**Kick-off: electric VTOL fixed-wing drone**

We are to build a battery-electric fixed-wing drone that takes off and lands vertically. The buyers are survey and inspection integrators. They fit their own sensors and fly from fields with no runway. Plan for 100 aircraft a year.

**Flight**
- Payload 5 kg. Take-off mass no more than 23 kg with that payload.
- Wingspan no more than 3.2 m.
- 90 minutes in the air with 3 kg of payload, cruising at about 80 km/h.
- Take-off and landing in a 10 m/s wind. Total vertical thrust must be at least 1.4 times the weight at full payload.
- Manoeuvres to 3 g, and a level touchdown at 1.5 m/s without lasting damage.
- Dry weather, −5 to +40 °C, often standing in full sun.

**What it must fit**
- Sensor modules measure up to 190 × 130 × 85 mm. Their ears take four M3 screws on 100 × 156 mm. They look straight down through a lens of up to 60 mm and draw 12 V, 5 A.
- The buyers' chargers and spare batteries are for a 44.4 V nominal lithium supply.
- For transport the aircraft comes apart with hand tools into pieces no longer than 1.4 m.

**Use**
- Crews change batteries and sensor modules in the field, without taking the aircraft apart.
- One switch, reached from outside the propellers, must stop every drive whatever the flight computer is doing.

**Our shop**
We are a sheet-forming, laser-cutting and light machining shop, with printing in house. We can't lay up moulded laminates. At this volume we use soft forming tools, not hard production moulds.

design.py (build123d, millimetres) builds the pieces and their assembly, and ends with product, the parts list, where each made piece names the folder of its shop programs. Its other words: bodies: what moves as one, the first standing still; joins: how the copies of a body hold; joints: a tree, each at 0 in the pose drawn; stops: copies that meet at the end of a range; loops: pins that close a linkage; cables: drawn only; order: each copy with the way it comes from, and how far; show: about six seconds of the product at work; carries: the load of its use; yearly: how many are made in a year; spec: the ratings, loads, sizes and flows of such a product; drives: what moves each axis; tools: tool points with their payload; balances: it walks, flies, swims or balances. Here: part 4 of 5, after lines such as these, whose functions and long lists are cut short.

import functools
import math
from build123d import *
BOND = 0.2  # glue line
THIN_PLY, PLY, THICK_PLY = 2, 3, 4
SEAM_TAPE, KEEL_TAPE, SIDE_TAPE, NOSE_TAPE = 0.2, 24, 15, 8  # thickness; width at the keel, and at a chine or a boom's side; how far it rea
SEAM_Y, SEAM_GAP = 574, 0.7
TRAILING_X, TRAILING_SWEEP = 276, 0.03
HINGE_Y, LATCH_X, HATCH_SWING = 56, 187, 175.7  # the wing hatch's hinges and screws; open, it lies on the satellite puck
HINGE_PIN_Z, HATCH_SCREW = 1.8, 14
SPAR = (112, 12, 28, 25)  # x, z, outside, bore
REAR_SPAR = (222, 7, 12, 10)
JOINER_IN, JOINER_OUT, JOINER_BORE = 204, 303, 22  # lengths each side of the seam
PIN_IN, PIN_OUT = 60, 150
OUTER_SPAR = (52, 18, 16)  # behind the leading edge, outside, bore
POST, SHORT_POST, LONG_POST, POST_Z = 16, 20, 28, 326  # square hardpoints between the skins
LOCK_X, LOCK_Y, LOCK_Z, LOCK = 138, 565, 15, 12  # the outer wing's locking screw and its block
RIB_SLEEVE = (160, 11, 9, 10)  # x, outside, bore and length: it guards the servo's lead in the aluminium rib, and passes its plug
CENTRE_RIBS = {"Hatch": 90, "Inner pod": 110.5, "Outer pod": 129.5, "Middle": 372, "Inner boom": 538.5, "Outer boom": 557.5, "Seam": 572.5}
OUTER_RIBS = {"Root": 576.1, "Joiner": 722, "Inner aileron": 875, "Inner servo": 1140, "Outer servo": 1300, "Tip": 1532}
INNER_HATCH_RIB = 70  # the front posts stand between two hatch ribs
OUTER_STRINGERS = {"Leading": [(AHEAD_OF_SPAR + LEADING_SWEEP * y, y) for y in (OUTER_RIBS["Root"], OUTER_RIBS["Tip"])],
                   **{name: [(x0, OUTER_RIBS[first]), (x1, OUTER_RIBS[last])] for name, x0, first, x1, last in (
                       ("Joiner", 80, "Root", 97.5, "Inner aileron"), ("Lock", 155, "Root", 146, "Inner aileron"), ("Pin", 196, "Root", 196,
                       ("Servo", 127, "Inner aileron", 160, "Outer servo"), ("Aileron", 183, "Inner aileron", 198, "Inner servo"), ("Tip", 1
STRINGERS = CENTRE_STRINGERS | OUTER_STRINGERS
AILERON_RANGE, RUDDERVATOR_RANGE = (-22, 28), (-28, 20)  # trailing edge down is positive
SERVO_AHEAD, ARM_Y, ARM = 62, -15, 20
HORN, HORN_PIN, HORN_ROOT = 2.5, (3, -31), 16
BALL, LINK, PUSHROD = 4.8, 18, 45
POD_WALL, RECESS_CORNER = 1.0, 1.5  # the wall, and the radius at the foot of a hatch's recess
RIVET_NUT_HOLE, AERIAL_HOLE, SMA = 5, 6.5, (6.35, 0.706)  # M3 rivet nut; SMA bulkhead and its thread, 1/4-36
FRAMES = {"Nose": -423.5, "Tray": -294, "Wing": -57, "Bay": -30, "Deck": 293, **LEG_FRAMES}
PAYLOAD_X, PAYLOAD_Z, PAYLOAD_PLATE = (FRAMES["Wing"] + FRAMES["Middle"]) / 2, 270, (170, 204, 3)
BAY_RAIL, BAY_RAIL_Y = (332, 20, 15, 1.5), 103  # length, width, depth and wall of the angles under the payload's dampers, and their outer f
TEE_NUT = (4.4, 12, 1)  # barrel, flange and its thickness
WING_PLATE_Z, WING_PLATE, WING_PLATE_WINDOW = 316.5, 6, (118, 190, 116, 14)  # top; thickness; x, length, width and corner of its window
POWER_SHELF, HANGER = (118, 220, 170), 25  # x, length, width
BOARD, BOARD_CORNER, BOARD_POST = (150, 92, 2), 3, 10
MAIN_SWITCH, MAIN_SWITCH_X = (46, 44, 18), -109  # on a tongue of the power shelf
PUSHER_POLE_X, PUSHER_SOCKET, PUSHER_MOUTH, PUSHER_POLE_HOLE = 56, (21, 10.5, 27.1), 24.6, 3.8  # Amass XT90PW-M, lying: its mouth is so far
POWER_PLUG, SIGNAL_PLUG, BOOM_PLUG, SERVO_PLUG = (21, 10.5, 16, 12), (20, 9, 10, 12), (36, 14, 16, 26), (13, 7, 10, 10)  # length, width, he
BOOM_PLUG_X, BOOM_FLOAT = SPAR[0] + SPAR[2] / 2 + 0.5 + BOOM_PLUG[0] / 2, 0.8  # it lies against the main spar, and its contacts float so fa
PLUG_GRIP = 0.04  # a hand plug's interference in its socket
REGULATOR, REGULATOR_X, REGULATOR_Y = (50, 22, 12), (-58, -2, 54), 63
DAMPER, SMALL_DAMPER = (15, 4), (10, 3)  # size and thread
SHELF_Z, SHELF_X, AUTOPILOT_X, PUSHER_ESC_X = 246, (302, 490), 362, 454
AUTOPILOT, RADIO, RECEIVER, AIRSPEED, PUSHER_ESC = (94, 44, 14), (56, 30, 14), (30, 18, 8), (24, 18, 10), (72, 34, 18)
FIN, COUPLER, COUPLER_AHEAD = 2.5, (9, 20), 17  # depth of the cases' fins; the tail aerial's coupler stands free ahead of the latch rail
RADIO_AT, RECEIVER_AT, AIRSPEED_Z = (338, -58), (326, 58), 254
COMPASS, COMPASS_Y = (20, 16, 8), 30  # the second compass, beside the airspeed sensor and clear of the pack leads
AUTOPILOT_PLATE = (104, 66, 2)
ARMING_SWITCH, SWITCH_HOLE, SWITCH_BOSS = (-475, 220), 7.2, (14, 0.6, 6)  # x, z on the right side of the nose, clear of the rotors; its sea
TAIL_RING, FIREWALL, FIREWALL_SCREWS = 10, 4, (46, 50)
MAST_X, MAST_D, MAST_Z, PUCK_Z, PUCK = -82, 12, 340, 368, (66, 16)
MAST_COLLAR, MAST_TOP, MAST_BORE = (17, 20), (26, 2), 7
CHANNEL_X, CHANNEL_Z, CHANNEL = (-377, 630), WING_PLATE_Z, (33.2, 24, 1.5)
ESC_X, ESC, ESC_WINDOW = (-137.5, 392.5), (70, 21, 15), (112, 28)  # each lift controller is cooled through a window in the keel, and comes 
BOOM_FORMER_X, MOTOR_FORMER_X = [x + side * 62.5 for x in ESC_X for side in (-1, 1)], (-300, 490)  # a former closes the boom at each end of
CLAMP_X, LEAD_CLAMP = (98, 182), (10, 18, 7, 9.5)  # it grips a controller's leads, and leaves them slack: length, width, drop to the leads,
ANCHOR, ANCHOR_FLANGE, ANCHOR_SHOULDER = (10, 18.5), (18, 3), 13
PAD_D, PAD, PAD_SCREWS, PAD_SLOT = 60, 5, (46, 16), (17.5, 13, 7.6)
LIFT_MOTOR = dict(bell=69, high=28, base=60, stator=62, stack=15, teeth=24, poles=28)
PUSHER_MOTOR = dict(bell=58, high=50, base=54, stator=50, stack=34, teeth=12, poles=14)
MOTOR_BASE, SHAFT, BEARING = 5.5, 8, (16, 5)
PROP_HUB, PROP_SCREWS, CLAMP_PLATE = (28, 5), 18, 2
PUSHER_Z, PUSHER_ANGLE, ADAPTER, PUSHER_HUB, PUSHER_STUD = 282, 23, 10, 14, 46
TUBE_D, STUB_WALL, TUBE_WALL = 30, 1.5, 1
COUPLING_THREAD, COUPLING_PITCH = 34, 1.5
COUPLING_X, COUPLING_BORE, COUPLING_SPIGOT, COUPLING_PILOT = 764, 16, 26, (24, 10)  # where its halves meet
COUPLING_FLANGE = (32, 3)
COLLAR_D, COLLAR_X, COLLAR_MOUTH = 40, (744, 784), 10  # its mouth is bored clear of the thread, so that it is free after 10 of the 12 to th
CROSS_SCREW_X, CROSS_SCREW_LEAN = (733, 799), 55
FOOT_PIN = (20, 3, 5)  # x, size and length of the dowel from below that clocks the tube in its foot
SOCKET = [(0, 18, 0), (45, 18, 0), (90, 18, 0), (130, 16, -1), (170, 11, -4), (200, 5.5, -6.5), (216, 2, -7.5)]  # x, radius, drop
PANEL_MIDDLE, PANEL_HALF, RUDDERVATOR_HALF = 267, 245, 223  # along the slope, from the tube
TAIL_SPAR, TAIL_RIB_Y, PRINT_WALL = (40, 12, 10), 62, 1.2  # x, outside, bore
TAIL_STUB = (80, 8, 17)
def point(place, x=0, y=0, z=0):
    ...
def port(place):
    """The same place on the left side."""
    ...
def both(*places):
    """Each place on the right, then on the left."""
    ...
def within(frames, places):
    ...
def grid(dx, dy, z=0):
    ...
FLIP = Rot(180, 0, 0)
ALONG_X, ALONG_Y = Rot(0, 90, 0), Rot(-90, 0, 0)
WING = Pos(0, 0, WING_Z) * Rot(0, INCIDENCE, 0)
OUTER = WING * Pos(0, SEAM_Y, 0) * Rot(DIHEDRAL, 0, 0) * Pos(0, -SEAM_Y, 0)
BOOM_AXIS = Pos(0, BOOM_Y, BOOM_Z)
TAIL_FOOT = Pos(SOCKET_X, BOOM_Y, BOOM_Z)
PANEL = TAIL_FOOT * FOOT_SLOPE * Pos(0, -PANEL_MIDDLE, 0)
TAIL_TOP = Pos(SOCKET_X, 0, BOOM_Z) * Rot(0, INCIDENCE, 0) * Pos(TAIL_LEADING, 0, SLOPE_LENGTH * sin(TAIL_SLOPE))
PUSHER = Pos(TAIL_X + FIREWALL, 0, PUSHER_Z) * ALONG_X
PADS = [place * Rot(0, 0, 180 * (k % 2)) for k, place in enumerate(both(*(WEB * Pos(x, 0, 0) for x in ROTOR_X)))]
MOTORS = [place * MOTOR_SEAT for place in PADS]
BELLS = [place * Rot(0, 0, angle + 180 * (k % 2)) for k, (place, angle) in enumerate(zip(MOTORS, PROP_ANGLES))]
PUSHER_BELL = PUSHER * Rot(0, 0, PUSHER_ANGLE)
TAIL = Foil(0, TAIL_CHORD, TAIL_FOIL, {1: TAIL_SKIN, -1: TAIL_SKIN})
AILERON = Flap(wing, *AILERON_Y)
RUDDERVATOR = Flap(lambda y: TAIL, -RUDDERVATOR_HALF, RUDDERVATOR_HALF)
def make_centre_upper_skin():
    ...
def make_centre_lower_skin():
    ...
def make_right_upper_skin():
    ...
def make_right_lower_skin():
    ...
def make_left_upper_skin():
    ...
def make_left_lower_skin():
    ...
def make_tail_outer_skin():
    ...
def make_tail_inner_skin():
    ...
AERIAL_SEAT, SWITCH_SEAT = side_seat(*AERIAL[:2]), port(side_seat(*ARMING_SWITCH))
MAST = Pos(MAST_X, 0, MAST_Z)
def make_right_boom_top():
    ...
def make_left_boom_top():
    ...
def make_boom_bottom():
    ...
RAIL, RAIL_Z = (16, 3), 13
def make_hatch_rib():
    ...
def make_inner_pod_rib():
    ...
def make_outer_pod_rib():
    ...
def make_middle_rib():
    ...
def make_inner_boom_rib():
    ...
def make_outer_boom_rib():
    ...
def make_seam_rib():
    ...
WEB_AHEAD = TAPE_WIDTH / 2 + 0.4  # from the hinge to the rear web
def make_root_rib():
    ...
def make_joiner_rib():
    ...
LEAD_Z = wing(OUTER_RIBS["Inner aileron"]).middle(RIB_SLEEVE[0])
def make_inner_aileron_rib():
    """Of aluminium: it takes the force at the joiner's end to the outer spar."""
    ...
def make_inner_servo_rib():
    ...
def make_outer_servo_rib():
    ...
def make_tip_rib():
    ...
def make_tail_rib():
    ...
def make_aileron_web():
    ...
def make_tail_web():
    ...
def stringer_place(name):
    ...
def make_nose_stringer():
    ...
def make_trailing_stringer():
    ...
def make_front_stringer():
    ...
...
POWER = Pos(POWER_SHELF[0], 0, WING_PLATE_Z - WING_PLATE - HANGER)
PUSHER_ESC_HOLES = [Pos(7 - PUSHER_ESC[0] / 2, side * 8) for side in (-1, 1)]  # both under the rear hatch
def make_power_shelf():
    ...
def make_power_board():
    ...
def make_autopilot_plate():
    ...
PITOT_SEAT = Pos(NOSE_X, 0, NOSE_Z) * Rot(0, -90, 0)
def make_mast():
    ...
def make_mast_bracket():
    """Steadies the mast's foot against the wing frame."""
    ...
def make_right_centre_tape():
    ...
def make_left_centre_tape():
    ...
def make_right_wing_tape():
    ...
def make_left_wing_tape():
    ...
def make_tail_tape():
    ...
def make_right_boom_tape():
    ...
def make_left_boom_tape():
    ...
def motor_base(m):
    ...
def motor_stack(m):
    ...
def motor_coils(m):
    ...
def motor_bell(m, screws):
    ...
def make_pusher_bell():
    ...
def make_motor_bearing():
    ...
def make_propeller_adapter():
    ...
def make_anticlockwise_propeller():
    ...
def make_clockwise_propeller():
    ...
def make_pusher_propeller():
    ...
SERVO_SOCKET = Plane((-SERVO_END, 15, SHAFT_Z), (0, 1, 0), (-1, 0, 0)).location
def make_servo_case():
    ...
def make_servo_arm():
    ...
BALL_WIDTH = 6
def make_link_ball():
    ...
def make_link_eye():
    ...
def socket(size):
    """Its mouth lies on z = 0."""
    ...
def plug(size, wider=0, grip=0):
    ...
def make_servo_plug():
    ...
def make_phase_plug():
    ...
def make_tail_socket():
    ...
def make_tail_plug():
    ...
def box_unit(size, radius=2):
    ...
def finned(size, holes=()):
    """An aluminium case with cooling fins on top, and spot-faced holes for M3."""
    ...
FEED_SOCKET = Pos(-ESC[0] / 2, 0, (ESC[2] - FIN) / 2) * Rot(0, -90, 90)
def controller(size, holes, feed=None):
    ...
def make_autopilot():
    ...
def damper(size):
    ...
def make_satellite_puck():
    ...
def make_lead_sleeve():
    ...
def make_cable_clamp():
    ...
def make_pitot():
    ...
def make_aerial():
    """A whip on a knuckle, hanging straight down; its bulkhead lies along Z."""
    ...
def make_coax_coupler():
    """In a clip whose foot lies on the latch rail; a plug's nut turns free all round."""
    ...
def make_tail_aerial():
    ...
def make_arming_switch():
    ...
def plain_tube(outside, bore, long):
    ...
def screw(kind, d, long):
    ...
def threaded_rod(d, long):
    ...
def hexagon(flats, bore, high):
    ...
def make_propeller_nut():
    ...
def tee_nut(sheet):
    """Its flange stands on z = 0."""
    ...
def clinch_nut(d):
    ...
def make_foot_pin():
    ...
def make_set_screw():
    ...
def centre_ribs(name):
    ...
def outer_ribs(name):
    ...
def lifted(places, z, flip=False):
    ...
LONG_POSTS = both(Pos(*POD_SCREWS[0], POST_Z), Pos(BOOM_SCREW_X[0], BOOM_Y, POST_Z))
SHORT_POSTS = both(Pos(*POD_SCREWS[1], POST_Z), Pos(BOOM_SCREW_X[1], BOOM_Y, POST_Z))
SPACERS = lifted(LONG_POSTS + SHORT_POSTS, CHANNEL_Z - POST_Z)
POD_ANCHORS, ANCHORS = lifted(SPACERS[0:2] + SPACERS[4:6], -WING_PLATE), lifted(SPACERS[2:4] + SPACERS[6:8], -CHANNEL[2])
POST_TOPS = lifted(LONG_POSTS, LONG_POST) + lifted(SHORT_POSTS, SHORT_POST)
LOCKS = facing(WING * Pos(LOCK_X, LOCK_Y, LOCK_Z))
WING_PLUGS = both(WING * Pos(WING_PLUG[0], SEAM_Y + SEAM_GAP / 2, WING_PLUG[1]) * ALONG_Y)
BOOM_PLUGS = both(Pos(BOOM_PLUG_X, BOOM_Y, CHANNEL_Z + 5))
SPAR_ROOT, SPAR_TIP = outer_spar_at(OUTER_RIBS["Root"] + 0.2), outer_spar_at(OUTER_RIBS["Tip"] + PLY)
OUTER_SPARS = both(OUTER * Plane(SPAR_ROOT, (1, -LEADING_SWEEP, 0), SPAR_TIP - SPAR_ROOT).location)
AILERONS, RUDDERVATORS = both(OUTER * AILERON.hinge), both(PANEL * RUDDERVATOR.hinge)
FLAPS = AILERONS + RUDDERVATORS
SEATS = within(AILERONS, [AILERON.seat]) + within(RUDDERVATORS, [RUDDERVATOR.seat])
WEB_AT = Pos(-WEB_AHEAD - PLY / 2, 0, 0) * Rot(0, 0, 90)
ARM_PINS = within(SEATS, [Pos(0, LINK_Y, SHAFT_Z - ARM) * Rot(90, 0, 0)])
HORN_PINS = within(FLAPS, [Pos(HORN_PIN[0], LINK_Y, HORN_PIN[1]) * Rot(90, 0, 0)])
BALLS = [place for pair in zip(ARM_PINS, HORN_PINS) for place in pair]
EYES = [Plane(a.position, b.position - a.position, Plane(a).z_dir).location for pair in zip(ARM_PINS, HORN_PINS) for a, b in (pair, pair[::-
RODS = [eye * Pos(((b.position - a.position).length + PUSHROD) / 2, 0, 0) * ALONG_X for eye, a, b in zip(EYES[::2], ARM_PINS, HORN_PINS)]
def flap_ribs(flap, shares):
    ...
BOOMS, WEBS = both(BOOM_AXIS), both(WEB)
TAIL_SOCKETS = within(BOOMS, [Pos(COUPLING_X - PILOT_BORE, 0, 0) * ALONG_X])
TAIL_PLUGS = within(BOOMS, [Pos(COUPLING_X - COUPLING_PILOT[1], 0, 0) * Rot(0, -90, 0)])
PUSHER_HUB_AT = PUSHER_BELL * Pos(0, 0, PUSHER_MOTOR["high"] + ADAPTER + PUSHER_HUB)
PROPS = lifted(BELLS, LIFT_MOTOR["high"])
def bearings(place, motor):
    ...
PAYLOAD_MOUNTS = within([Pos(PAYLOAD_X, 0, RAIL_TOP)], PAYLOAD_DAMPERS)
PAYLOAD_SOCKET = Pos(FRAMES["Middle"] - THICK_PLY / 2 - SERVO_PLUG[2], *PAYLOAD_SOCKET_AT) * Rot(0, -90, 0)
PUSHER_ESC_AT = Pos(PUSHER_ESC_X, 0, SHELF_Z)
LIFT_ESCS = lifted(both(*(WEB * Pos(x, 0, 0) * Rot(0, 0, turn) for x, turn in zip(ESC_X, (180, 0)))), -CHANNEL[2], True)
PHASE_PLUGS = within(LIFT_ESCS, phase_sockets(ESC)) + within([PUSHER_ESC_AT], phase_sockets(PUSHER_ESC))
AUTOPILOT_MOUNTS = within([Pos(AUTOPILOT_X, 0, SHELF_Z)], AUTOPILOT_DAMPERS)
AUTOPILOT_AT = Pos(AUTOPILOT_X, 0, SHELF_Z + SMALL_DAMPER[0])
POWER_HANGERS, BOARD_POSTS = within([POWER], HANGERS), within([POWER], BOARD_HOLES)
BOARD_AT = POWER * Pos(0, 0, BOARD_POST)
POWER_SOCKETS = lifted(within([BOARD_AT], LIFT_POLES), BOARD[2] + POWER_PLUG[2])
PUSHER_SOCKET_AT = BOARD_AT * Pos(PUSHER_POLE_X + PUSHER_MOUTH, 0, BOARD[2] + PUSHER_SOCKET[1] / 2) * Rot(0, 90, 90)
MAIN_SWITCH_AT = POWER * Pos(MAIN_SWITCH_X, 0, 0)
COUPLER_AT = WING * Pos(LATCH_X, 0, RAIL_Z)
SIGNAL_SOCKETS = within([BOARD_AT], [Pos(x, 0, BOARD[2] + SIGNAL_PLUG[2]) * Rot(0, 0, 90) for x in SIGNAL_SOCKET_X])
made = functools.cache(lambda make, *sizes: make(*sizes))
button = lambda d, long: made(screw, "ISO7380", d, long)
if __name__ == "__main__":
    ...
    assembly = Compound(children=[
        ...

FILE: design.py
        *[place * button(4, 6) for place in lifted(PAYLOAD_MOUNTS, -BAY_RAIL[3], True)],  # Rail screw
        *[place * button(4, 8) for place in lifted(PAYLOAD_MOUNTS, DAMPER[0] + PAYLOAD_PLATE[2])],  # Payload screw
        PAYLOAD_SOCKET * socket(SERVO_PLUG),  # Payload socket-1
        POWER * make_power_shelf(),  # Power shelf-1
        *[place * made(hexagon, 5.5, 3, HANGER) for place in POWER_HANGERS],  # Hanger
        *[place * button(3, 10) for place in lifted(POWER_HANGERS, -PLY, True) + lifted(POWER_HANGERS, HANGER + WING_PLATE)],  # Hanger screw
        *[place * made(hexagon, 5.5, 3, BOARD_POST) for place in BOARD_POSTS],  # Board post
        BOARD_AT * make_power_board(),  # Power board-1
        *[place * button(3, 6) for place in lifted(BOARD_POSTS, -PLY, True) + lifted(BOARD_POSTS, BOARD_POST + BOARD[2])],  # Board screw
        *[place * made(socket, POWER_PLUG) for place in POWER_SOCKETS],  # Power socket
        PUSHER_SOCKET_AT * socket(PUSHER_SOCKET),  # Pusher socket-1
        *[place * made(plug, POWER_PLUG, 0, PLUG_GRIP) for place in POWER_SOCKETS + [PUSHER_SOCKET_AT]],  # Power plug
        MAIN_SWITCH_AT * finned(MAIN_SWITCH),  # Main switch-1
        *[place * made(socket, SIGNAL_PLUG) for place in SIGNAL_SOCKETS],  # Signal socket
        *[place * made(plug, SIGNAL_PLUG, 0, PLUG_GRIP) for place in SIGNAL_SOCKETS],  # Signal plug
        *[POWER * Pos(x, REGULATOR_Y, 0) * made(finned, REGULATOR) for x in REGULATOR_X],  # Regulator
        COUPLER_AT * make_coax_coupler(),  # Coax coupler-1
        # Avionics
        *[place * made(damper, SMALL_DAMPER) for place in AUTOPILOT_MOUNTS],  # Autopilot damper
        AUTOPILOT_AT * make_autopilot_plate(),  # Autopilot plate-1
        *[place * button(3, 6) for place in lifted(AUTOPILOT_MOUNTS, -PLY, True)],  # Shelf screw
        *[place * button(3, 5) for place in lifted(AUTOPILOT_MOUNTS, SMALL_DAMPER[0] + AUTOPILOT_PLATE[2])],  # Autopilot screw
        AUTOPILOT_AT * Pos(0, 0, AUTOPILOT_PLATE[2]) * make_autopilot(),  # Autopilot-1
        Pos(*RADIO_AT, SHELF_Z) * finned(RADIO),  # Data radio-1
        Pos(*RECEIVER_AT, SHELF_Z) * box_unit(RECEIVER),  # Receiver-1
        SWITCH_SEAT * Pos(0, 0, -SWITCH_BOSS[2]) * make_arming_switch(),  # Arming switch-1
        SWITCH_SEAT * Pos(0, 0, -SWITCH_BOSS[1]) * hexagon(10, 7, 2),  # Switch nut-1
        Pos(FRAMES["Nose"] + PLY / 2, 0, AIRSPEED_Z) * ALONG_X * box_unit(AIRSPEED),  # Airspeed sensor-1
        Pos(FRAMES["Nose"] + PLY / 2, COMPASS_Y, AIRSPEED_Z) * ALONG_X * box_unit(COMPASS),  # Second compass-1
        PITOT_SEAT * make_pitot(),  # Pitot-1
        MAST * make_mast(),  # Mast-1
        MAST * Pos(0, 0, 1) * make_mast_bracket(),  # Mast bracket-1
        MAST * Pos(0, 0, -1) * plain_tube(MAST_BORE - 0.1, MAST_BORE - 2, PUCK_Z - MAST_Z + 1),  # Mast sleeve-1
        Pos(MAST_X, 0, PUCK_Z) * make_satellite_puck(),  # Satellite puck-1
        AERIAL_SEAT * make_aerial(),  # Side aerial-1
        AERIAL_SEAT * Pos(0, 0, -POD_WALL - 0.15) * FLIP * hexagon(8, SMA[0], 2),  # Aerial nut-1
        TAIL_TOP * Pos(TAIL_STUB[0], 0, TAIL.height(TAIL_STUB[0] - TAIL_STUB[1] / 2, 1)) * make_tail_aerial(),  # Tail aerial-1
        # Cruise drive
        PUSHER_ESC_AT * controller(PUSHER_ESC, PUSHER_ESC_HOLES),  # Pusher controller-1
        *[PUSHER_ESC_AT * place * made(tee_nut, PLY) for place in lifted(PUSHER_ESC_HOLES, -PLY, True)],  # Shelf nut
        *[PUSHER_ESC_AT * place * button(3, 20) for place in lifted(PUSHER_ESC_HOLES, PUSHER_ESC[2] - FIN)],  # Pusher controller screw
        PUSHER * motor_base(PUSHER_MOTOR),  # Pusher base-1
        PUSHER * motor_stack(PUSHER_MOTOR),  # Pusher stator-1
        PUSHER * motor_coils(PUSHER_MOTOR),  # Pusher winding-1
        *[place * made(make_motor_bearing) for place in bearings(PUSHER, PUSHER_MOTOR)],  # Pusher bearing
        PUSHER_BELL * make_pusher_bell(),  # Pusher bell-1
        PUSHER_BELL * Pos(0, 0, PUSHER_MOTOR["high"]) * make_propeller_adapter(),  # Propeller adapter-1
        *[place * button(4, 8) for place in lifted(within([PUSHER], MOTOR_HOLES), -FIREWALL, True)],  # Pusher screw
        PUSHER_HUB_AT * FLIP * make_pusher_propeller(),  # Pusher propeller-1
        PUSHER_HUB_AT * sleeve(16, 8.4, 1.6, 0.1),  # Propeller washer-1
        PUSHER_HUB_AT * Pos(0, 0, 1.6) * make_propeller_nut(),  # Propeller nut-1
        # Centre wing
        WING * make_centre_upper_skin(),  # Centre upper skin-1
        WING * make_centre_lower_skin(),  # Centre lower skin-1
        WING * make_wing_nose_block(),  # Wing nose block-1
        WING * Pos(SPAR[0], -SEAM_Y, SPAR[1]) * ALONG_Y * plain_tube(SPAR[2], SPAR[3] + 0.1, 2 * SEAM_Y),  # Main spar-1
        WING * Pos(REAR_SPAR[0], -SEAM_Y, REAR_SPAR[1]) * ALONG_Y * plain_tube(REAR_SPAR[2], REAR_SPAR[3] + 0.1, 2 * SEAM_Y),  # Rear spar-1
        *[place * made(make_hatch_rib) for place in centre_ribs("Hatch") + both(WING * Pos(0, INNER_HATCH_RIB, 0))],  # Hatch rib
        *[place * made(make_inner_pod_rib) for place in centre_ribs("Inner pod")],  # Inner pod rib
        *[place * made(make_outer_pod_rib) for place in centre_ribs("Outer pod")],  # Outer pod rib
        *[place * made(make_middle_rib) for place in centre_ribs("Middle")],  # Middle rib
        *[place * made(make_inner_boom_rib) for place in centre_ribs("Inner boom")],  # Inner boom rib
        *[place * made(make_outer_boom_rib) for place in centre_ribs("Outer boom")],  # Outer boom rib
        *[place * made(make_seam_rib) for place in centre_ribs("Seam")],  # Seam rib
        WING * stringer_place("Nose") * make_nose_stringer(),  # Nose stringer-1
        WING * stringer_place("Trailing") * make_trailing_stringer(),  # Trailing stringer-1
        *[place * made(make_front_stringer) for place in both(WING * stringer_place("Front"))],  # Front stringer
        *[place * made(make_spar_stringer) for place in both(WING * stringer_place("Spar"))],  # Spar stringer
        *[place * made(make_rear_stringer) for place in both(WING * stringer_place("Rear"))],  # Rear stringer
        *[place * made(make_centre_trailing_strip) for place in both(WING * strip_place("Centre"))],  # Centre trailing strip
        WING * make_right_centre_tape(),  # Right centre tape-1
        WING * make_left_centre_tape(),  # Left centre tape-1
        WING * Pos(LATCH_X, 0, RAIL_Z) * make_latch_rail(),  # Latch rail-1
        *[place * made(make_long_post) for place in LONG_POSTS],  # Long post
        *[place * made(make_short_post) for place in SHORT_POSTS],  # Short post
        *[place * made(make_spacer) for place in SPACERS],  # Spacer
        *[place * made(make_pod_anchor) for place in POD_ANCHORS],  # Pod anchor
        *[place * made(make_anchor) for place in ANCHORS],  # Anchor
        *[place * made(sleeve, 10, 5.3, 1, 0.1) for place in POST_TOPS],  # Post washer
        *[place * button(5, 40) for place in lifted(POST_TOPS[:4], 1)],  # Long wing screw
        *[place * button(5, 30) for place in lifted(POST_TOPS[4:], 1)],  # Short wing screw
        *[place * made(make_lock_block) for place in LOCKS],  # Lock block
        *[place * button(4, 16) for place in lifted(LOCKS, LOCK)],  # Lock screw
        *[place * made(socket, SERVO_PLUG) for place in WING_PLUGS],  # Wing socket
        *[place * made(plug, BOOM_PLUG, POST - BOOM_PLUG[1] - BOND, -BOND) for place in BOOM_PLUGS],  # Boom plug
        # Outer wings
        OUTER * make_right_upper_skin(),  # Right upper skin-1
        OUTER * make_right_lower_skin(),  # Right lower skin-1
        port(OUTER) * make_left_upper_skin(),  # Left upper skin-1
        port(OUTER) * make_left_lower_skin(),  # Left lower skin-1
        *[place * made(make_root_rib) for place in outer_ribs("Root")],  # Root rib
        *[place * made(make_joiner_rib) for place in outer_ribs("Joiner")],  # Joiner rib
        *[place * made(make_inner_aileron_rib) for place in outer_ribs("Inner aileron")],  # Inner aileron rib
        *[place * Pos(RIB_SLEEVE[0], -RIB_SLEEVE[3] / 2, LEAD_Z) * ALONG_Y * made(plain_tube, *RIB_SLEEVE[1:]) for place in outer_ribs("Inner aileron")],  # Rib sleeve
        *[place * made(make_inner_servo_rib) for place in outer_ribs("Inner servo")],  # Inner servo rib
        *[place * made(make_outer_servo_rib) for place in outer_ribs("Outer servo")],  # Outer servo rib
        *[place * made(make_tip_rib) for place in outer_ribs("Tip")],  # Tip rib
        *[place * made(make_leading_stringer) for place in both(OUTER * stringer_place("Leading"))],  # Leading stringer
        *[place * made(make_joiner_stringer) for place in both(OUTER * stringer_place("Joiner"))],  # Joiner stringer
        *[place * made(make_lock_stringer) for place in both(OUTER * stringer_place("Lock"))],  # Lock stringer
        *[place * made(make_pin_stringer) for place in both(OUTER * stringer_place("Pin"))],  # Pin stringer
        *[place * made(make_root_stringer) for place in both(OUTER * stringer_place("Root"))],  # Root stringer
        *[place * made(make_servo_stringer) for place in both(OUTER * stringer_place("Servo"))],  # Servo stringer
        *[place * made(make_aileron_stringer) for place in both(OUTER * stringer_place("Aileron"))],  # Aileron stringer
        *[place * made(make_tip_stringer) for place in both(OUTER * stringer_place("Tip"))],  # Tip stringer
        *[place * made(make_outer_trailing_strip) for place in both(OUTER * strip_place("Outer"))],  # Outer trailing strip
        OUTER * make_right_wing_tape(),  # Right wing tape-1
        port(OUTER) * make_left_wing_tape(),  # Left wing tape-1
        *[place * made(make_aileron_web) for place in both(AILERONS[0] * Pos(0, -WEB_AHEAD * TRAILING_SWEEP, 0) * WEB_AT)],  # Aileron web
        *[place * made(plain_tube, *OUTER_SPAR[1:], round((SPAR_TIP - SPAR_ROOT).length)) for place in OUTER_SPARS],  # Outer spar
        *[place * made(plain_tube, SPAR[3], JOINER_BORE, JOINER_IN + JOINER_OUT) for place in both(WING * Pos(SPAR[0], SEAM_Y - JOINER_IN, SPAR[1]) * ALONG_Y)],  # Joiner
        *[place * made(plain_tube, REAR_SPAR[3], REAR_SPAR[3] - 2, PIN_IN + PIN_OUT) for place in both(WING * Pos(REAR_SPAR[0], SEAM_Y - PIN_IN, REAR_SPAR[1]) * ALONG_Y)],  # Rear pin
        *[place * made(make_lock_tongue) for place in LOCKS],  # Lock tongue
        *[place * made(plug, SERVO_PLUG) for place in WING_PLUGS],  # Wing plug
        # Control surfaces
        *[place * AILERON.sheet(1)[0] * made(make_aileron_upper_skin) for place in AILERONS],  # Aileron upper skin
        *[place * AILERON.sheet(-1)[0] * made(make_aileron_lower_skin) for place in AILERONS],  # Aileron lower skin
        *[place * made(make_aileron_spar) for place in AILERONS],  # Aileron spar
        *[place * made(make_aileron_trailing_strip) for place in AILERONS],  # Aileron trailing strip
        *[place * made(make_aileron_rib) for place in within(AILERONS, flap_ribs(AILERON, (-1, -0.5, 0.5, 1)))],  # Aileron rib
        *[place * AILERON.tape * made(make_aileron_hinge) for place in AILERONS],  # Aileron hinge
        *[place * RUDDERVATOR.sheet(1)[0] * made(make_ruddervator_upper_skin) for place in RUDDERVATORS],  # Ruddervator upper skin
        *[place * RUDDERVATOR.sheet(-1)[0] * made(make_ruddervator_lower_skin) for place in RUDDERVATORS],  # Ruddervator lower skin

        *[place * made(make_ruddervator_spar) for place in RUDDERVATORS],  # Ruddervator spar
        *[place * made(make_ruddervator_trailing_strip) for place in RUDDERVATORS],  # Ruddervator trailing strip
        *[place * made(make_ruddervator_rib) for place in within(RUDDERVATORS, flap_ribs(RUDDERVATOR, (-1, 1)))],  # Ruddervator rib
        *[place * RUDDERVATOR.tape * made(make_ruddervator_hinge) for place in RUDDERVATORS],  # Ruddervator hinge
        *[place * Pos(0, ARM_Y, 0) * made(make_horn) for place in FLAPS],  # Horn
        *[place * made(make_servo_frame) for place in SEATS],  # Servo frame
        *[place * made(make_servo_cover) for place in SEATS],  # Servo cover
        *[place * made(screw, "TAPPING", 2.2, 9.5) for place in lifted(within(SEATS, COVER_SCREWS), 0, True)],  # Cover screw
        *[place * made(make_servo_case) for place in SEATS],  # Servo
        *[place * made(make_servo_arm) for place in SEATS],  # Servo arm
        *[place * SERVO_SOCKET * made(make_servo_plug) for place in SEATS],  # Servo plug
        *[place * Pos(x, EAR_Y, SHAFT_Z) * Rot(90, 0, 0) * made(screw, "TAPPING", 2.2, 9.5) for place in SEATS for x in EAR_X],  # Servo screw
        *[place * made(make_link_ball) for place in BALLS],  # Link ball
        *[place * made(make_link_eye) for place in EYES],  # Link eye
        *[place * made(threaded_rod, 3, PUSHROD) for place in RODS],  # Pushrod
        *[place * Pos(LINK, 0, 0) * ALONG_X * made(hexagon, 5.5, 3, 2.4) for place in EYES],  # Lock nut
        *[place * made(screw, "ISO4762", 2, 8) for place in lifted(BALLS, BALL_WIDTH / 2)],  # Link screw
        # Booms and lift drives
        BOOMS[0] * make_right_boom_top(),  # Right boom top-1
        BOOMS[1] * make_left_boom_top(),  # Left boom top-1
        *[place * made(make_boom_bottom) for place in BOOMS],  # Boom bottom
        *[place * make_right_boom_tape() for place in BOOMS],  # Right boom tape
        *[place * made(make_left_boom_tape) for place in BOOMS],  # Left boom tape
        *[place * made(make_boom_channel) for place in WEBS],  # Boom channel
        *[place * made(make_boom_former) for place in both(*(BOOM_AXIS * Pos(x, 0, 0) for x in BOOM_FORMER_X))],  # Boom former
        *[place * made(make_motor_former) for place in both(*(BOOM_AXIS * Pos(x, 0, 0) for x in MOTOR_FORMER_X))],  # Motor former
        *[place * made(socket, BOOM_PLUG) for place in BOOM_PLUGS],  # Boom socket
        *[place * part for part in [controller(ESC, ESC_SCREWS, FEED_SOCKET)] for place in LIFT_ESCS],  # Lift controller
        *[place * FEED_SOCKET * made(plug, POWER_PLUG, 0, PLUG_GRIP) for place in LIFT_ESCS],  # Controller plug
        *[place * made(make_phase_plug) for place in PHASE_PLUGS],  # Phase plug
        *[place * made(clinch_nut, 3) for place in within(WEBS, ESC_HOLES)],  # Clinch nut
        *[place * made(make_cable_clamp) for place in within(WEBS, [Pos(x, 0, -CHANNEL[2]) for x in CLAMP_X])],  # Cable clamp
        *[place * button(3, 16) for place in lifted(within(WEBS, ESC_HOLES), FIN - ESC[2] - CHANNEL[2], True)],  # Controller screw
        *[place * made(make_motor_pad) for place in PADS],  # Motor pad
        *[place * Pos(side * PAD_SLOT[0], 0, 0) * made(make_lead_sleeve) for place, side in zip(MOTORS, (1, -1, -1, 1))],  # Lead sleeve
        *[place * button(3, 5) for place in lifted(within(PADS, PAD_HOLES), -CHANNEL[2], True)],  # Pad screw
        *[place * made(screw, "ISO10642", 4, 8) for place in lifted(within(MOTORS, MOTOR_HOLES), -COUNTERSUNK, True)],  # Motor screw
        *[place * part for part in [motor_base(LIFT_MOTOR)] for place in MOTORS],  # Motor base
        *[place * part for part in [motor_stack(LIFT_MOTOR)] for place in MOTORS],  # Motor stator
        *[place * part for part in [motor_coils(LIFT_MOTOR)] for place in MOTORS],  # Motor winding
        *[place * made(make_motor_bearing) for motor in MOTORS for place in bearings(motor, LIFT_MOTOR)],  # Motor bearing
        *[place * part for part in [motor_bell(LIFT_MOTOR, True)] for place in BELLS],  # Motor bell
        *[place * make_anticlockwise_propeller() for place in PROPS[::3]],  # Anticlockwise propeller
        *[place * made(make_clockwise_propeller) for place in PROPS[1:3]],  # Clockwise propeller
        *[place * made(make_clamp_plate) for place in lifted(PROPS, PROP_HUB[1])],  # Clamp plate
        *[place * Pos(side * PROP_SCREWS / 2, 0, PROP_HUB[1] + CLAMP_PLATE) * button(3, 10) for place in PROPS for side in (1, -1)],  # Propeller screw
        # Couplings and tail
        *[place * made(make_stub_tube) for place in BOOMS],  # Stub tube
        *[place * made(make_stub_liner) for place in BOOMS],  # Stub liner
        *[place * button(3, 6) for place in lifted(within(BOOMS, STUB_SCREWS), (CHANNEL[0] - TUBE_D) / 2)],  # Stub screw
        *[place * made(make_coupling_socket) for place in BOOMS],  # Coupling socket
        *[place * made(make_coupling_plug) for place in BOOMS],  # Coupling plug
        *[place * made(make_collar) for place in BOOMS],  # Collar
        *[place * SET_SCREW * made(make_set_screw) for place in BOOMS],  # Set screw
        *[place * button(3, 6) for x in CROSS_SCREW_X for place in within(BOOMS, cross_screws(x))],  # Cross screw
        *[place * made(make_tail_socket) for place in TAIL_SOCKETS],  # Tail socket
        *[place * made(make_tail_plug) for place in TAIL_PLUGS],  # Tail plug
        *[place * made(make_tail_tube) for place in BOOMS],  # Tail tube
        *[place * FOOT_PIN_SEAT * Pos(0, 0, SOCKET[0][1] - TUBE_D / 2 - FOOT_PIN[2]) * made(make_foot_pin) for place in BOOMS],  # Foot pin
        TAIL_FOOT * make_right_tail_foot(),  # Right tail foot-1
        port(TAIL_FOOT) * make_left_tail_foot(),  # Left tail foot-1
        *[place * made(make_tail_outer_skin) for place in both(PANEL)],  # Tail outer skin
        *[place * made(make_tail_inner_skin) for place in both(PANEL)],  # Tail inner skin
        *[place * made(make_tail_tape) for place in both(PANEL)],  # Tail tape
        *[place * made(make_tail_rib) for place in both(*(PANEL * Pos(0, side * TAIL_RIB_Y, 0) for side in (1, -1)))],  # Tail rib
        *[place * made(make_tail_web) for place in both(RUDDERVATORS[0] * WEB_AT)],  # Tail web
        *[place * made(plain_tube, *TAIL_SPAR[1:], 2 * PANEL_HALF) for place in both(PANEL * Pos(TAIL_SPAR[0], 1 - PANEL_HALF, 0) * ALONG_Y)],  # Tail spar
        TAIL_TOP * make_tail_top(),  # Tail top-1
    ])


# ---------------------------------------------------------------- The product

def xyz(v):
    return [round(c, 3) for c in v]


def way(place, x=0, y=0, z=0):
    return [round(c, 5) for c in (point(place, x, y, z) - place.position).normalized()]


def copies(name, count):
    return [f"{name}-{k + 1}" for k in range(count)]


def batch(name, k, size=1):
    """The copies of a piece that belong to the k-th unit."""
    return copies(name, (k + 1) * size)[k * size:]


def hand(name, s, each=1):
    """The copies on the right (s = 0) or on the left (s = 1)."""
    return copies(name, 2 * each)[s::2]


def hands(names, s):
    return [f"{name}-{s + 1}" for name in names]


def ones(*names):
    return hands(names, 0)


def joined(these, those, kind="glue"):
    return [[a, b, kind] for a in these for b in those]


def paired(these, those, kind="glue"):
    return [[a, b, kind] for a, b in zip(these, those)]


def put(these, toward=None, travel=None, **more):
    return {"put": [these] if isinstance(these, str) else these, **({"from": list(toward), "travel": travel} if toward else {}), **more}


def group(name, steps):
    return {"group": name, "steps": steps}


UP, DOWN, AHEAD, AFT = (0, 0, 1), (0, 0, -1), (-1, 0, 0), (1, 0, 0)
OUTWARD = [(0, 1, 0), (0, -1, 0)]
SIDES = ["Right", "Left"]
ROTORS = ["front right", "front left", "rear right", "rear left"]
SURFACES = ["right aileron", "left aileron", "right ruddervator", "left ruddervator"]
LIFT_PROPS = ["Anticlockwise propeller-1", "Clockwise propeller-1", "Clockwise propeller-2", "Anticlockwise propeller-2"]
SPIN = (1, -1, -1, 1)
POSTS = copies("Long post", 4) + copies("Short post", 4)
WING_SCREWS = copies("Long wing screw", 4) + copies("Short wing screw", 4)
LEG_NAMES = copies("Front leg", 2) + copies("Rear leg", 2)
HULLS = ones("Right hull", "Left hull")
BELLY_BUSHES = copies("Long bush", 6)[2:]
BOARD_SOCKETS = [*copies("Power socket", 4), "Pusher socket-1", *copies("Signal socket", 2)]
LEG_STUDS, BOW_SCREWS = copies("Leg stud", 4) + copies("Rear leg stud", 4), copies("Bow screw", 4) + copies("Rear bow screw", 4)
LEG_BOXES = [ones("Pack frame", "Front leg frame"), ones("Middle frame", "Rear leg frame")]
CENTRE_SKINS = ones("Centre upper skin", "Centre lower skin")


def shop(material, finish, *names):
    return {name: {"folder": name.lower().replace(" ", "_"), "material": material, "finish": finish} for name in names}


def thread(male, d, pitch, start, end):
    return {"male": male, "d": d, "pitch": pitch, "from": list(start), "to": list(end)}


def tapped(d, pitch, places, z0, z1):
    return [thread(False, d, pitch, xyz(point(place, z=z0)), xyz(point(place, z=z1))) for place in places]


def both_ends(d, pitch, long, deep):
    return tapped(d, pitch, [Location()], 0, deep) + tapped(d, pitch, [Location()], long, long - deep)


def unit(name, material, finish, grams, threads=None):
    return {"bought": name, "material": material, "finish": finish, "grams": grams, **({"threads": threads} if threads else {})}


def tube(size, grams):
    return unit(f"carbon fibre tube {size}", "carbon fibre", "black plastic", grams)


def standard(**names):
    return {name.replace("_", " "): {"bought": size, "finish": "stainless steel"} for name, size in names.items()}


LIFT = "brushless outrunner motor 6215, 170 KV, 44.4 V, 35 A continuous, 55 A peak"
CRUISE = "brushless outrunner motor 5034, 230 KV, 44.4 V, 2.2 kW, with M8 propeller adapter"
WING_SERVO = "digital wing servo 15 mm, steel gears, 7.4 V, 1.5 N m, with socket and 20 mm arm"
FLIGHT_PACK = "lithium battery pack 12S, 44.4 V, 16 Ah, 10 C, with fuse, protection board, thermistor and 180 A socket"
BALL_LINK, HATCH_HINGE = "ball link M3, 4.8 mm ball for M2", "miniature butt hinge 14 x 36, for bonding"
BASE_THREADS = tapped(4, 0.7, MOTOR_HOLES, 0, MOTOR_BASE)
SHELL, BLACK = "white paint", "black"

PIECES = {
    **shop("ASA", SHELL, "Right hull", "Left hull", "Front deck", "Rear deck", "Front hatch", "Rear hatch", "Wing hatch", "Belly cover", "Centre upper skin", "Centre lower skin", "Right upper skin", "Right lower skin",
           "Left upper skin", "Left lower skin", "Tail outer skin", "Tail inner skin", "Right boom top", "Left boom top", "Boom bottom"),
    **shop("ABS", SHELL, "Aileron upper skin", "Aileron lower skin", "Ruddervator upper skin", "Ruddervator lower skin"),
    **shop("ABS", "white plastic", "Bay sill"),
    **shop("PA12", SHELL, "Nose", "Wing nose block", "Tail top", "Right tail foot", "Left tail foot", "Servo cover"),
    **shop("PA12", "white plastic", "Tail ring", "Hatch tongue", "Servo frame"),
    **shop("plywood", "plywood", *(f"{name} frame" for name in FRAMES), *(f"{name} rib" for name in (*CENTRE_RIBS, *OUTER_RIBS, "Tail", "Aileron", "Ruddervator") if name != "Inner aileron"), "Aileron web", "Tail web",
           *(f"{name} stringer" for name in STRINGERS), "Tray", "Pack stop", "Cover ledge", "Wing plate", "Plate doubler", "Avionics shelf", "Power shelf", "Boom former", "Motor former", "Mast bracket"),
    **shop("spruce", "spruce", "Aileron spar", "Ruddervator spar", *(f"{name} trailing strip" for name in (*STRIP_Y, "Aileron", "Ruddervator"))),
    **shop("fabric", "#d8c872 fabric", "Aileron hinge", "Ruddervator hinge"),  # the cloth is aramid
    **shop("foam", "grey foam", "Front seal", "Rear seal"),  # strips along the sides only, against rattle and spray; the pod is not watertight
    **shop("foam", "grey foam", "Pack pad"),
    **shop("rubber", "black rubber", "Sole"),
    **shop("aluminium 5052-H32", "aluminium", "Boom channel", "Payload plate", "Autopilot plate"),
    **shop("aluminium 6063-T6", "aluminium", "Front stop", "Bay rail"),
    **shop("aluminium 7075-T6", "aluminium", "Front bow", "Rear bow"), **shop("aluminium 7075-T6", BLACK, "Front leg", "Rear leg"),
    **shop("aluminium 6061-T6", "aluminium", "Long post", "Short post", "Spacer", "Anchor", "Pod anchor", "Lock block", "Lock tongue", "Latch rail", "Leg plate", "Leg stud", "Rear leg stud", "Long bush", "Short bush",
           "Inner aileron rib"),
    **shop("aluminium 6061-T6", BLACK, "Firewall", "Motor pad", "Clamp plate", "Horn", "Stub liner", "Coupling socket", "Coupling plug", "Collar"),
    **shop("aluminium 6061-T6", SHELL, "Mast"),
    **shop("FR4", "green", "Power board"),
    # Every screw that goes into metal takes medium thread locker, but for those of the hatches, the belly cover and the front stop
    **standard(Firewall_screw="ISO7380 M3x10", Wing_hatch_screw=f"ISO7380 M3x{HATCH_SCREW}", Belly_screw="ISO7380 M3x30", Bow_screw="ISO7380 M5x35", Leg_screw="ISO7380 M4x12", Payload_screw="ISO7380 M4x8", Hanger_screw="ISO7380 M3x10",
               Board_screw="ISO7380 M3x6", Shelf_screw="ISO7380 M3x6", Autopilot_screw="ISO7380 M3x5", Pusher_controller_screw="ISO7380 M3x20", Pusher_screw="ISO7380 M4x8", Propeller_washer="ISO7089 M8",
               Propeller_nut="ISO7040 M8", Post_washer="ISO7089 M5", Long_wing_screw="ISO7380 M5x40", Short_wing_screw="ISO7380 M5x30", Lock_screw="ISO7380 M4x16", Cover_screw="TAPPING 2.2x9.5",
               Servo_screw="TAPPING 2.2x9.5", Pushrod=f"ROD M3x{PUSHROD}", Lock_nut="ISO4032 M3", Link_screw="ISO4762 M2x8", Controller_screw="ISO7380 M3x16", Pad_screw="ISO7380 M3x5", Motor_screw="ISO10642 M4x8",
               Propeller_screw="ISO7380 M3x10", Stub_screw="ISO7380 M3x6", Cross_screw="ISO7380 M3x6", Set_screw="ISO4026 M3x5", Rear_bow_screw="ISO7380 M5x40", Frame_bolt="ISO7380 M4x14",
               Frame_washer="ISO7089 M4", Frame_nut="ISO10511 M4", Rail_screw="ISO7380 M4x6", Foot_pin=f"ISO2338 {FOOT_PIN[1]}x{FOOT_PIN[2]}"),
    "Firewall insert": {"bought": "INSERT M3x6"}, "Clinch nut": {"bought": "CLINCH M3"}, "Leg nut": {"bought": "CLINCH M5"},
    **{f"{name} tape": unit(f"glass fabric seam tape {wide} x {SEAM_TAPE}, laid wet in epoxy", "glass fabric", "#dfe6d8 fabric", grams) for wide, names in (
        (KEEL_TAPE, {"Front keel": 3, "Rear keel": 2, "Right centre": 3, "Left centre": 3, "Right wing": 7, "Left wing": 7, "Tail": 3}),
        (SIDE_TAPE, {"Right front": 2, "Left front": 2, "Right rear": 1, "Left rear": 1, "Right boom": 6, "Left boom": 6})) for name, grams in names.items()},
    **{f"{name} nut": unit(f"tee nut M3 x {sheet + TEE_NUT[2]} with a plain flange, for bonding", "stainless steel 304", "stainless steel", 1.1, tapped(3, 0.5, [Location()], TEE_NUT[2], 0.2 - sheet))
       for name, sheet in (("Tray", THICK_PLY), ("Shelf", PLY))},
    "Aerial nut": unit("SMA bulkhead nut 1/4-36", "brass", "brass", 0.5, tapped(*SMA, [Location()], 0, 2)),
    "Coax coupler": unit("SMA coupler, socket to socket, in an adhesive clip", "brass", "brass", 5),
    "Arming switch": unit("latching push switch with M7 bush, 48 V 0.1 A", "ABS", "red plastic", 3, [thread(True, 7, 0.75, (0, 0, 0), (0, 0, 9))]),
    "Main switch": unit("solid-state main switch, 60 V, 300 A in two equal channels, with precharge and an unswitched tap; off while its key contact is shut", "aluminium", BLACK, 70),
    "Switch nut": unit("thin brass nut M7 x 0.75", "brass", "brass", 0.8, tapped(7, 0.75, [Location()], 0, 2)),
    "Rivet nut": unit("blind rivet nut M3, flat head, sheet 0.5-2, steel", "zinc steel", "zinc steel", 0.9, tapped(3, 0.5, [Location()], -4.5, -8.2)),
    "Front hatch screw": unit("knurled thumb screw M3 x 35, head 7 x 9", "stainless steel 304", "stainless steel", 4.4, [thread(True, 3, 0.5, (0, 0, 0), (0, 0, -35))]),
    "Rear hatch screw": unit("thumb screw M3 x 20, white nylon head 12 x 4", "stainless steel 304", "white plastic", 1.6, [thread(True, 3, 0.5, (0, 0, 0), (0, 0, -20))]),
    "Stop screw": unit("knurled thumb screw M3 x 8, nylon head 12 x 8", "stainless steel 304", "black plastic", 1.5, [thread(True, 3, 0.5, (0, 0, 0), (0, 0, -8))]),
    "Hanger": unit("brass pillar 25 long, tapped M3 through", "brass", "brass", 4.8, both_ends(3, 0.5, HANGER, 8)),
    "Board post": unit("brass pillar 10 long, tapped M3 through", "brass", "brass", 1.7, both_ends(3, 0.5, BOARD_POST, BOARD_POST / 2)),
    "Payload damper": unit("vibration mount 15 x 15, tapped M4 x 6 at both ends", "rubber", "black rubber", 7, both_ends(4, 0.7, DAMPER[0], 0.4 * DAMPER[0])),
    "Autopilot damper": unit("vibration mount 10 x 10, tapped M3 x 4 at both ends", "rubber", "black rubber", 2, both_ends(3, 0.5, SMALL_DAMPER[0], 0.4 * SMALL_DAMPER[0])),
    "Fixed leaf": unit(HATCH_HINGE, "stainless steel 304", "stainless steel", 3),
    "Hatch leaf": unit(HATCH_HINGE, "stainless steel 304", "stainless steel", 2.6),
    # The two spars are sold as sleeves for the joiner and the pin, with bores 0.1 over the size named
    "Main spar": tube("28 x 25 x 1148", 218), "Rear spar": tube("12 x 10 x 1148", 59), "Outer spar": tube("18 x 16 x 968", 80),
    "Joiner": tube("25 x 22 x 507", 87), "Rear pin": tube("10 x 8 x 210", 9), "Tail spar": tube("12 x 10 x 490", 26),
    "Stub tube": tube("30 x 27 x 162, cut and cross-drilled", 34), "Tail tube": tube("30 x 28 x 230.5, cut and cross-drilled", 33),
    "Battery pack": unit(FLIGHT_PACK, "lithium polymer", "#2c3e6b plastic", 3400), "Pack socket": unit(FLIGHT_PACK, "PA6", "black plastic", 20),
    "Pack plug": unit("cable plug with 10 mm contacts, anti-spark, 180 A", "PA6", "black plastic", 24),
    "Lead sleeve": unit("oblong silicone cable bush 13 x 7.6 x 8", "silicone", "black rubber", 0.3), "Mast sleeve": unit("silicone sleeving 7 x 5", "silicone", "black rubber", 0.4),
    "Rib sleeve": unit("silicone sleeving 11 x 9", "silicone", "black rubber", 0.4),
    "Cable clamp": unit("adhesive cable clamp for 9.5 mm, nylon", "PA6", "black plastic", 0.8),
    "Strap": unit("hook-and-loop battery strap 25 x 600", "webbing", "black fabric", 18),
    "Power socket": unit("upright board socket XT90, 90 A", "PA6", "yellow plastic", 9), "Pusher socket": unit("lying board socket XT90PW-M, 90 A", "PA6", "yellow plastic", 10),
    "Power plug": unit("cable plug XT90, 90 A", "PA6", "yellow plastic", 8), "Controller plug": unit("cable plug XT90I, 90 A and two signal pins", "PA6", "yellow plastic", 9),
    "Phase plug": unit("sleeved bullet plug 4 mm, 70 A", "brass", "black plastic", 1.3), "Servo plug": unit("keyed servo plug, 3 ways, 5 A", "PA6", "black plastic", 0.4),
    "Signal socket": unit("keyed board socket, 14 ways, 2.54 pitch", "PBT-GF30", "black plastic", 2), "Signal plug": unit("keyed cable plug, 14 ways, 2.54 pitch", "PBT-GF30", "black plastic", 2),
    "Boom socket": unit("blind-mate socket, 4 x 90 A, 6 signals and coax", "PA6", "black plastic", 18),
    "Boom plug": unit(f"blind-mate plug, 4 x 90 A, 6 signals and coax, floating {BOOM_FLOAT} each way", "PA6", "black plastic", 18),
    "Wing socket": unit("blind-mate servo socket, 3 ways, 5 A", "PA6", "green plastic", 2), "Wing plug": unit("blind-mate servo plug, 3 ways, 5 A", "PA6", "green plastic", 2),
    "Tail socket": unit("flanged and keyed socket insert 16 mm, 3 ways and coax", "PA6", "black plastic", 4), "Tail plug": unit("flanged and keyed plug insert 16 mm, 3 ways and coax", "PA6", "black plastic", 4),
    "Payload socket": unit("keyed socket XT30, 15 A", "PA6", "yellow plastic", 2),
    "Regulator": unit("switching regulator module, 60 V in, 5 to 12 V out, 10 A", "aluminium", BLACK, 28),
    "Autopilot": unit("VTOL autopilot with triple IMU and barometer, 5 V 3 W, 14 outputs", "aluminium", "orange plastic", 75),
    "Data radio": unit("data radio 900 MHz, 5 V 5 W", "aluminium", BLACK, 35),
    "Receiver": unit("radio control receiver 2.4 GHz, 5 V", "ABS", "black plastic", 8),
    "Airspeed sensor": unit("digital airspeed sensor, 5 V", "ABS", "black plastic", 6),
    "Second compass": unit("digital compass, 5 V", "ABS", "black plastic", 6),
    "Pitot": unit("pitot-static tube 8 x 102", "aluminium", "aluminium", 9),
    "Satellite puck": unit("satellite receiver with compass, 5 V, 66 mm", "ABS", "black plastic", 48),
    "Side aerial": unit("whip aerial 900 MHz with SMA bulkhead", "ABS", "black plastic", 14, [thread(True, *SMA, (0, 0, 0), (0, 0, -7))]),
    "Tail aerial": unit("stub aerial 2.4 GHz", "ABS", "grey plastic", 3),
    "Lift controller": unit("brushless speed controller, 12S, 60 A, with active brake and sockets", "aluminium", BLACK, 62),
    "Pusher controller": unit("brushless speed controller, 12S, 100 A, with phase sockets", "aluminium", BLACK, 95),
    "Motor base": unit(LIFT, "aluminium", BLACK, 40, BASE_THREADS), "Motor stator": unit(LIFT, "electrical steel", "steel", 125), "Motor winding": unit(LIFT, "copper", "copper", 80),
    "Motor bell": unit(LIFT, "aluminium", BLACK, 110, tapped(3, 0.5, grid(PROP_SCREWS, 0, LIFT_MOTOR["high"])[::2], 0, -3.5)), "Motor bearing": unit(LIFT, "bearing steel", "steel", 4),
    "Pusher base": unit(CRUISE, "aluminium", BLACK, 55, BASE_THREADS), "Pusher stator": unit(CRUISE, "electrical steel", "steel", 190), "Pusher winding": unit(CRUISE, "copper", "copper", 100),
    "Pusher bell": unit(CRUISE, "aluminium", BLACK, 160), "Pusher bearing": unit(CRUISE, "bearing steel", "steel", 4),
    "Propeller adapter": unit(CRUISE, "aluminium", BLACK, 16, [thread(True, 8, 1.25, (0, 0, ADAPTER + PUSHER_HUB - 2), (0, 0, ADAPTER + PUSHER_STUD - 3))]),
    "Anticlockwise propeller": unit("carbon propeller 22 x 7.2, anticlockwise", "carbon fibre", "#3a3d40 plastic", 48),
    "Clockwise propeller": unit("carbon propeller 22 x 7.2, clockwise", "carbon fibre", "#3a3d40 plastic", 48),
    "Pusher propeller": unit("glass-nylon propeller 19 x 10", "PA6-GF30", "#55585c plastic", 78),
    "Servo": unit(WING_SERVO, "aluminium", BLACK, 37), "Servo arm": unit(WING_SERVO, "aluminium", "aluminium", 3, tapped(2, 0.4, [Pos(0, ARM_Y, SHAFT_Z - ARM) * ALONG_Y], -HORN / 2, HORN / 2)),
    "Link ball": unit(BALL_LINK, "brass", "brass", 0.4), "Link eye": unit(BALL_LINK, "PA6", "black plastic", 0.6, tapped(3, 0.5, [ALONG_X], LINK, LINK - 10)),
}
for name in ("Aileron hinge", "Ruddervator hinge", "Strap"):
    PIECES[name]["flexible"] = True
for name, threads in {
    **{name: tapped(5, 0.8, [Location()], -ANCHOR_FLANGE[1], ANCHOR[1]) for name in ("Anchor", "Pod anchor")},
    "Coupling socket": [thread(True, COUPLING_THREAD, COUPLING_PITCH, (THREAD_X, 0, 0), (COUPLING_X, 0, 0))],
    "Collar": [thread(False, COUPLING_THREAD, COUPLING_PITCH, (COLLAR_X[0] + COLLAR_MOUTH, 0, 0), (COUPLING_X + COUPLING_FLANGE[1] - COLLAR_RELIEF[1], 0, 0))],
}.items():
    PIECES[name]["threads"] = threads


def surface(k):
    """The copies of the k-th control surface: upper skin, hinge strip, spar, trailing strip, lower skin, and its ribs."""
    kind, s = ("Aileron", "Ruddervator")[k // 2], k % 2
    return *hands([f"{kind} {name}" for name in ("upper skin", "hinge", "spar", "trailing strip", "lower skin")], s), batch(f"{kind} rib", s, 3 if k > 1 else 5)


def carrier(k):
    """The upper skin, lower skin and rear web that carry it."""
    s = k % 2
    return hands(["Tail outer skin", "Tail inner skin", "Tail web"], s) if k > 1 else ones(f"{SIDES[s]} upper skin", f"{SIDES[s]} lower skin") + hand("Aileron web", s)


def link(k, end):
    return [f"Link ball-{2 * k + end + 1}", f"Link eye-{2 * k + end + 1}", f"Link screw-{2 * k + end + 1}"]


BODIES, JOINS, JOINTS, LOOPS, DRIVES, ORDER = {"airframe": HULLS}, [], [], [], [], []

# ---- Rotors
for k, name in enumerate(ROTORS):
    base, stator, winding, bell, pad = (f"Motor {part}-{k + 1}" for part in ("base", "stator", "winding", "bell", "pad"))
    up, down = way(MOTORS[k], z=1), way(MOTORS[k], z=-1)
    BODIES[f"{name} rotor"] = [bell, LIFT_PROPS[k], f"Clamp plate-{k + 1}", *batch("Propeller screw", k, 2)]
    JOINTS += [{"name": f"{name} rotor", "type": "hinge", "on": "airframe", "moves": f"{name} rotor", "at": xyz(point(MOTORS[k], z=LIFT_MOTOR["high"] / 2)), "axis": up if SPIN[k] > 0 else down}]
    DRIVES += [{"joint": f"{name} rotor", "by": [stator, bell], "rated": 1.9, "peak": 3, "speed": 5900 * 6}]  # 0.056 N m for each ampere; hover asks 1.7 N m
    esc, feed, phases = f"Lift controller-{k + 1}", f"Controller plug-{k + 1}", batch("Phase plug", k, 3)
    ORDER += [group(f"{name} motor", [put([base, stator, winding, bell, *batch("Motor bearing", k, 2)]), put(pad, down, 20), put([*batch("Motor screw", k, 4), f"Lead sleeve-{k + 1}"], down, 20)]),
              group(f"{name} controller", [put(esc), put(feed, way(LIFT_ESCS[k], -1), 12), put(phases, way(LIFT_ESCS[k], 1), 12)])]
    JOINS += [[f"Lead sleeve-{k + 1}", pad, "glue"], *joined([esc], [feed, *phases], "press")]
BODIES["pusher"] = ones("Pusher bell", "Propeller adapter", "Pusher propeller", "Propeller washer", "Propeller nut")
JOINTS += [{"name": "pusher", "type": "hinge", "on": "airframe", "moves": "pusher", "at": xyz(point(PUSHER, z=PUSHER_MOTOR["high"] / 2)), "axis": list(AHEAD)}]
DRIVES += [{"joint": "pusher", "by": ones("Pusher stator", "Pusher bell"), "rated": 1.5, "peak": 2.5, "speed": 7500 * 6}]

# ---- Control surfaces: each servo's arm pushes its horn through a rod with two ball links
for k, name in enumerate(SURFACES):
    (upper, strip, spar, wedge, lower, ribs), (over, under, web) = surface(k), carrier(k)
    horn, servo, arm, cover, seat, rod = (f"{part}-{k + 1}" for part in ("Horn", "Servo", "Servo arm", "Servo cover", "Servo frame", "Pushrod"))
    axis, below, beside = way(FLAPS[k], y=1), way(FLAPS[k], z=-1), way(FLAPS[k], y=-1)
    BODIES |= {name: [upper, spar, wedge, lower, *ribs, horn, *link(k, 1)[::2]], f"{name} arm": [arm, *link(k, 0)[::2]], f"{name} rod": [rod, *batch("Link eye", k, 2), *batch("Lock nut", k, 2)]}
    JOINS += [*joined([upper], [strip, wedge, *ribs]), *joined([lower], [spar, wedge, *ribs]), *joined([spar], [strip, horn, *ribs]), [horn, ribs[0], "glue"], [strip, over, "glue"], *joined([web], [over, under]),
              [seat, under, "glue"], [f"Servo plug-{k + 1}", servo, "press"]]
    JOINTS += [{"name": name, "type": "hinge", "on": "airframe", "moves": name, "at": xyz(FLAPS[k].position), "axis": axis, "range": list(RUDDERVATOR_RANGE if k > 1 else AILERON_RANGE), "flexes": strip},
               {"name": f"{name} servo", "type": "hinge", "on": "airframe", "moves": f"{name} arm", "at": xyz(point(SEATS[k], 0, SERVO_FACE, SHAFT_Z)), "axis": axis},
               {"name": f"{name} link", "type": "hinge", "on": f"{name} arm", "moves": f"{name} rod", "at": xyz(ARM_PINS[k].position), "axis": axis}]
    LOOPS += [{"between": [f"{name} rod", name], "at": xyz(HORN_PINS[k].position), "axis": axis}]
    DRIVES += [{"joint": name, "by": [servo, arm], "rated": 0.8, "peak": 2.2, "speed": 260}]  # 1.5 N m and 400 degrees a second at the servo, geared 31 to 20
    ORDER += [group(name, [put(upper), put(strip, below, 20), put(spar, below, 20), put(ribs, below, 20), put(wedge, below, 20), put(lower, below, 20)]),
              group(f"{name} servo", [put(cover), put([servo, arm], way(SEATS[k], z=1), 40), put(batch("Servo screw", k, 2), beside, 20), put(f"Servo plug-{k + 1}", way(SEATS[k], -1), 10)]),
              group(f"{name} rod", [put(rod), *(put(part, way(EYES[2 * k + end], -1), 20) for end in (0, 1) for part in (f"Lock nut-{2 * k + end + 1}", link(k, end)[:2]))])]


def rigging(k):
    below = way(SEATS[k], z=-1)
    return [put(f"Horn-{k + 1}", way(FLAPS[k], z=-1), 30), put(f"@{SURFACES[k]} servo", below, 40), put(batch("Cover screw", k, 4), below, 15), put(f"@{SURFACES[k]} rod", below, 30), put(batch("Link screw", k, 2), way(FLAPS[k], y=-1), 15)]

# ---- Outer wings, booms and tail panels
# The stub tube is bedded in epoxy that fills the channel's corners, which are drawn empty
for s, side in enumerate(SIDES):
    out, inward, up, low = OUTWARD[s], OUTWARD[1 - s], way(both(OUTER)[s], z=1), side.lower()
    over, under, web = carrier(s)
    ribs = hands([f"{name} rib" for name in OUTER_RIBS], s)
    spar, joiner, pin, tongue, wing_plug, guard, wedge = hands(["Outer spar", "Joiner", "Rear pin", "Lock tongue", "Wing plug", "Rib sleeve", "Outer trailing strip"], s)
    stringers, tape = hands([f"{name} stringer" for name in OUTER_STRINGERS], s), f"{side} wing tape-1"
    JOINS += [*joined(ribs, [over, under, spar]), [over, under, "glue"], *joined([joiner], ribs[:3]), *joined([pin], ribs[:2]), *joined([tongue, wing_plug], ribs[:1]), *joined([web], ribs[2:]), [guard, ribs[2], "glue"],
              *joined([*stringers, tape, wedge], [over, under]), [stringers[0], spar, "glue"],
              *([stringer_copy, rib_copy, "glue"] for stringer_copy, ends in zip(stringers, OUTER_STRINGERS.values()) for rib_copy, y in zip(ribs, OUTER_RIBS.values()) if ends[0][1] <= y <= ends[1][1])]
    # The servo's lead goes in with the wing plug, and its small plug is threaded through the ribs before the wing is closed
    ORDER += [group(f"{low} wing", [put(ribs), put(spar, way(OUTER_SPARS[s], z=-1), 1000), put([joiner, pin], inward, 320), put([tongue, wing_plug, guard], out, 30), put(stringers, up, 60), put(tape, AHEAD, 20),
                                    put(under, way(both(OUTER)[s], z=-1), 50), put([f"Servo frame-{s + 1}", wedge], up, 50), put(web, up, 40), put(f"@{SURFACES[s]}", up, 60), put(over, up, 60), *rigging(s)])]

    top, = ones(f"{side} boom top")
    bottom, channel, stub, liner, coupling, boom_socket, tail_socket = hands(["Boom bottom", "Boom channel", "Stub tube", "Stub liner", "Coupling socket", "Boom socket", "Tail socket"], s)
    formers, anchors, spacers, nuts = hand("Boom former", s, 4) + hand("Motor former", s, 2), hand("Anchor", s, 2), hand("Spacer", s, 4)[1::2], batch("Clinch nut", s, 4)
    tapes = hands([f"{name} boom tape" for name in SIDES], s)
    JOINS += [*joined([channel], [*formers, *anchors, *spacers, *batch("Cable clamp", s, 2), boom_socket, stub]), *joined([channel], nuts, "press"), *joined([bottom], [*formers, top]), *joined([top], spacers),
              *joined(tapes, [top, bottom]), *joined([coupling], [stub, tail_socket]), [liner, stub, "glue"]]
    ORDER += [group(f"{low} stub", [put(stub), put(liner, AHEAD, 60)]),
              group(f"{low} boom", [put(channel), put(nuts, UP, 10), put([*anchors, *formers, *batch("Cable clamp", s, 2)], DOWN, 40), put([*spacers, boom_socket], UP, 30), put(f"@{low} stub", AFT, 70),
                                    *(put([*batch("Stub screw", s, 4)[j::2], tapes[1 - j]], OUTWARD[1 - j], 15) for j in (0, 1)), put(bottom, DOWN, 40), put(top, UP, 50),
                                    put([f"@{name} motor" for name in ROTORS[s::2]], UP, 30), put(batch("Pad screw", s, 4) + batch("Pad screw", s + 2, 4), DOWN, 40),
                                    put([f"@{name} controller" for name in ROTORS[s::2]], DOWN, 40), put(batch("Controller screw", s, 4), DOWN, 40), put(coupling, AFT, 40),
                                    *(put(name, way(place, z=1), 15) for name, place in zip(batch("Cross screw", s, 2), cross_screws(0))), put(tail_socket, AFT, 40)])]

    over, under, web = carrier(s + 2)
    panel, ribs, foot = both(PANEL)[s], hand("Tail rib", s, 2), f"{side} tail foot-1"
    spar, tail_tube_copy, coupling, collar, tail_plug_copy, tape, pin = hands(["Tail spar", "Tail tube", "Coupling plug", "Collar", "Tail plug", "Tail tape", "Foot pin"], s)
    JOINS += [*joined(ribs, [over, under, spar, web]), [over, under, "glue"], *joined([foot, "Tail top-1"], [over, under, spar]), *joined([tail_tube_copy], [foot, coupling, pin]), [tail_plug_copy, coupling, "glue"],
              [pin, foot, "glue"], *joined([tape], [over, under])]
    ORDER += [group(f"{low} panel", [put(ribs), put(spar, way(panel, y=1), 520), put(tape, way(panel, -1), 20), put(under, way(panel, z=-1), 30), put([f"Servo frame-{s + 3}", web], way(panel, z=1), 30),
                                     put(f"@{SURFACES[s + 2]}", way(panel, z=1), 60), put(over, way(panel, z=1), 40), *rigging(s + 2)]),
              group(f"{low} tail tube", [put(coupling), put(tail_plug_copy, AHEAD, 30), put(collar, AFT, 80), put(tail_tube_copy, AFT, 40),
                                         *(put(name, way(place, z=1), 15) for name, place in zip(batch("Cross screw", s + 2, 2), cross_screws(0))), put(foot, AFT, 90), put(pin, DOWN, 10)])]
DOWNHILL = [way(place, z=1) for place in both(PANEL * ALONG_Y)]
JOINS += [["Tail aerial-1", "Tail top-1", "glue"]]
ORDER += [group("tail", [put("Tail top-1"), put("Tail aerial-1", way(TAIL_TOP, z=1), 15), *(put(f"@{side.lower()} {part}", DOWNHILL[s], 40) for part in ("panel", "tail tube") for s, side in enumerate(SIDES))])]

# ---- Centre wing
# Ribs and posts slide in along the spars, each post's tenons into the ribs beside it; the two long stringers then drop into the ribs' notches and space them
CENTRE_STEPS = [put("Main spar-1"), put("Rear spar-1", UP, 30), put("Latch rail-1", UP, 30)]
LONG_STRINGERS = ones("Nose stringer", "Trailing stringer")
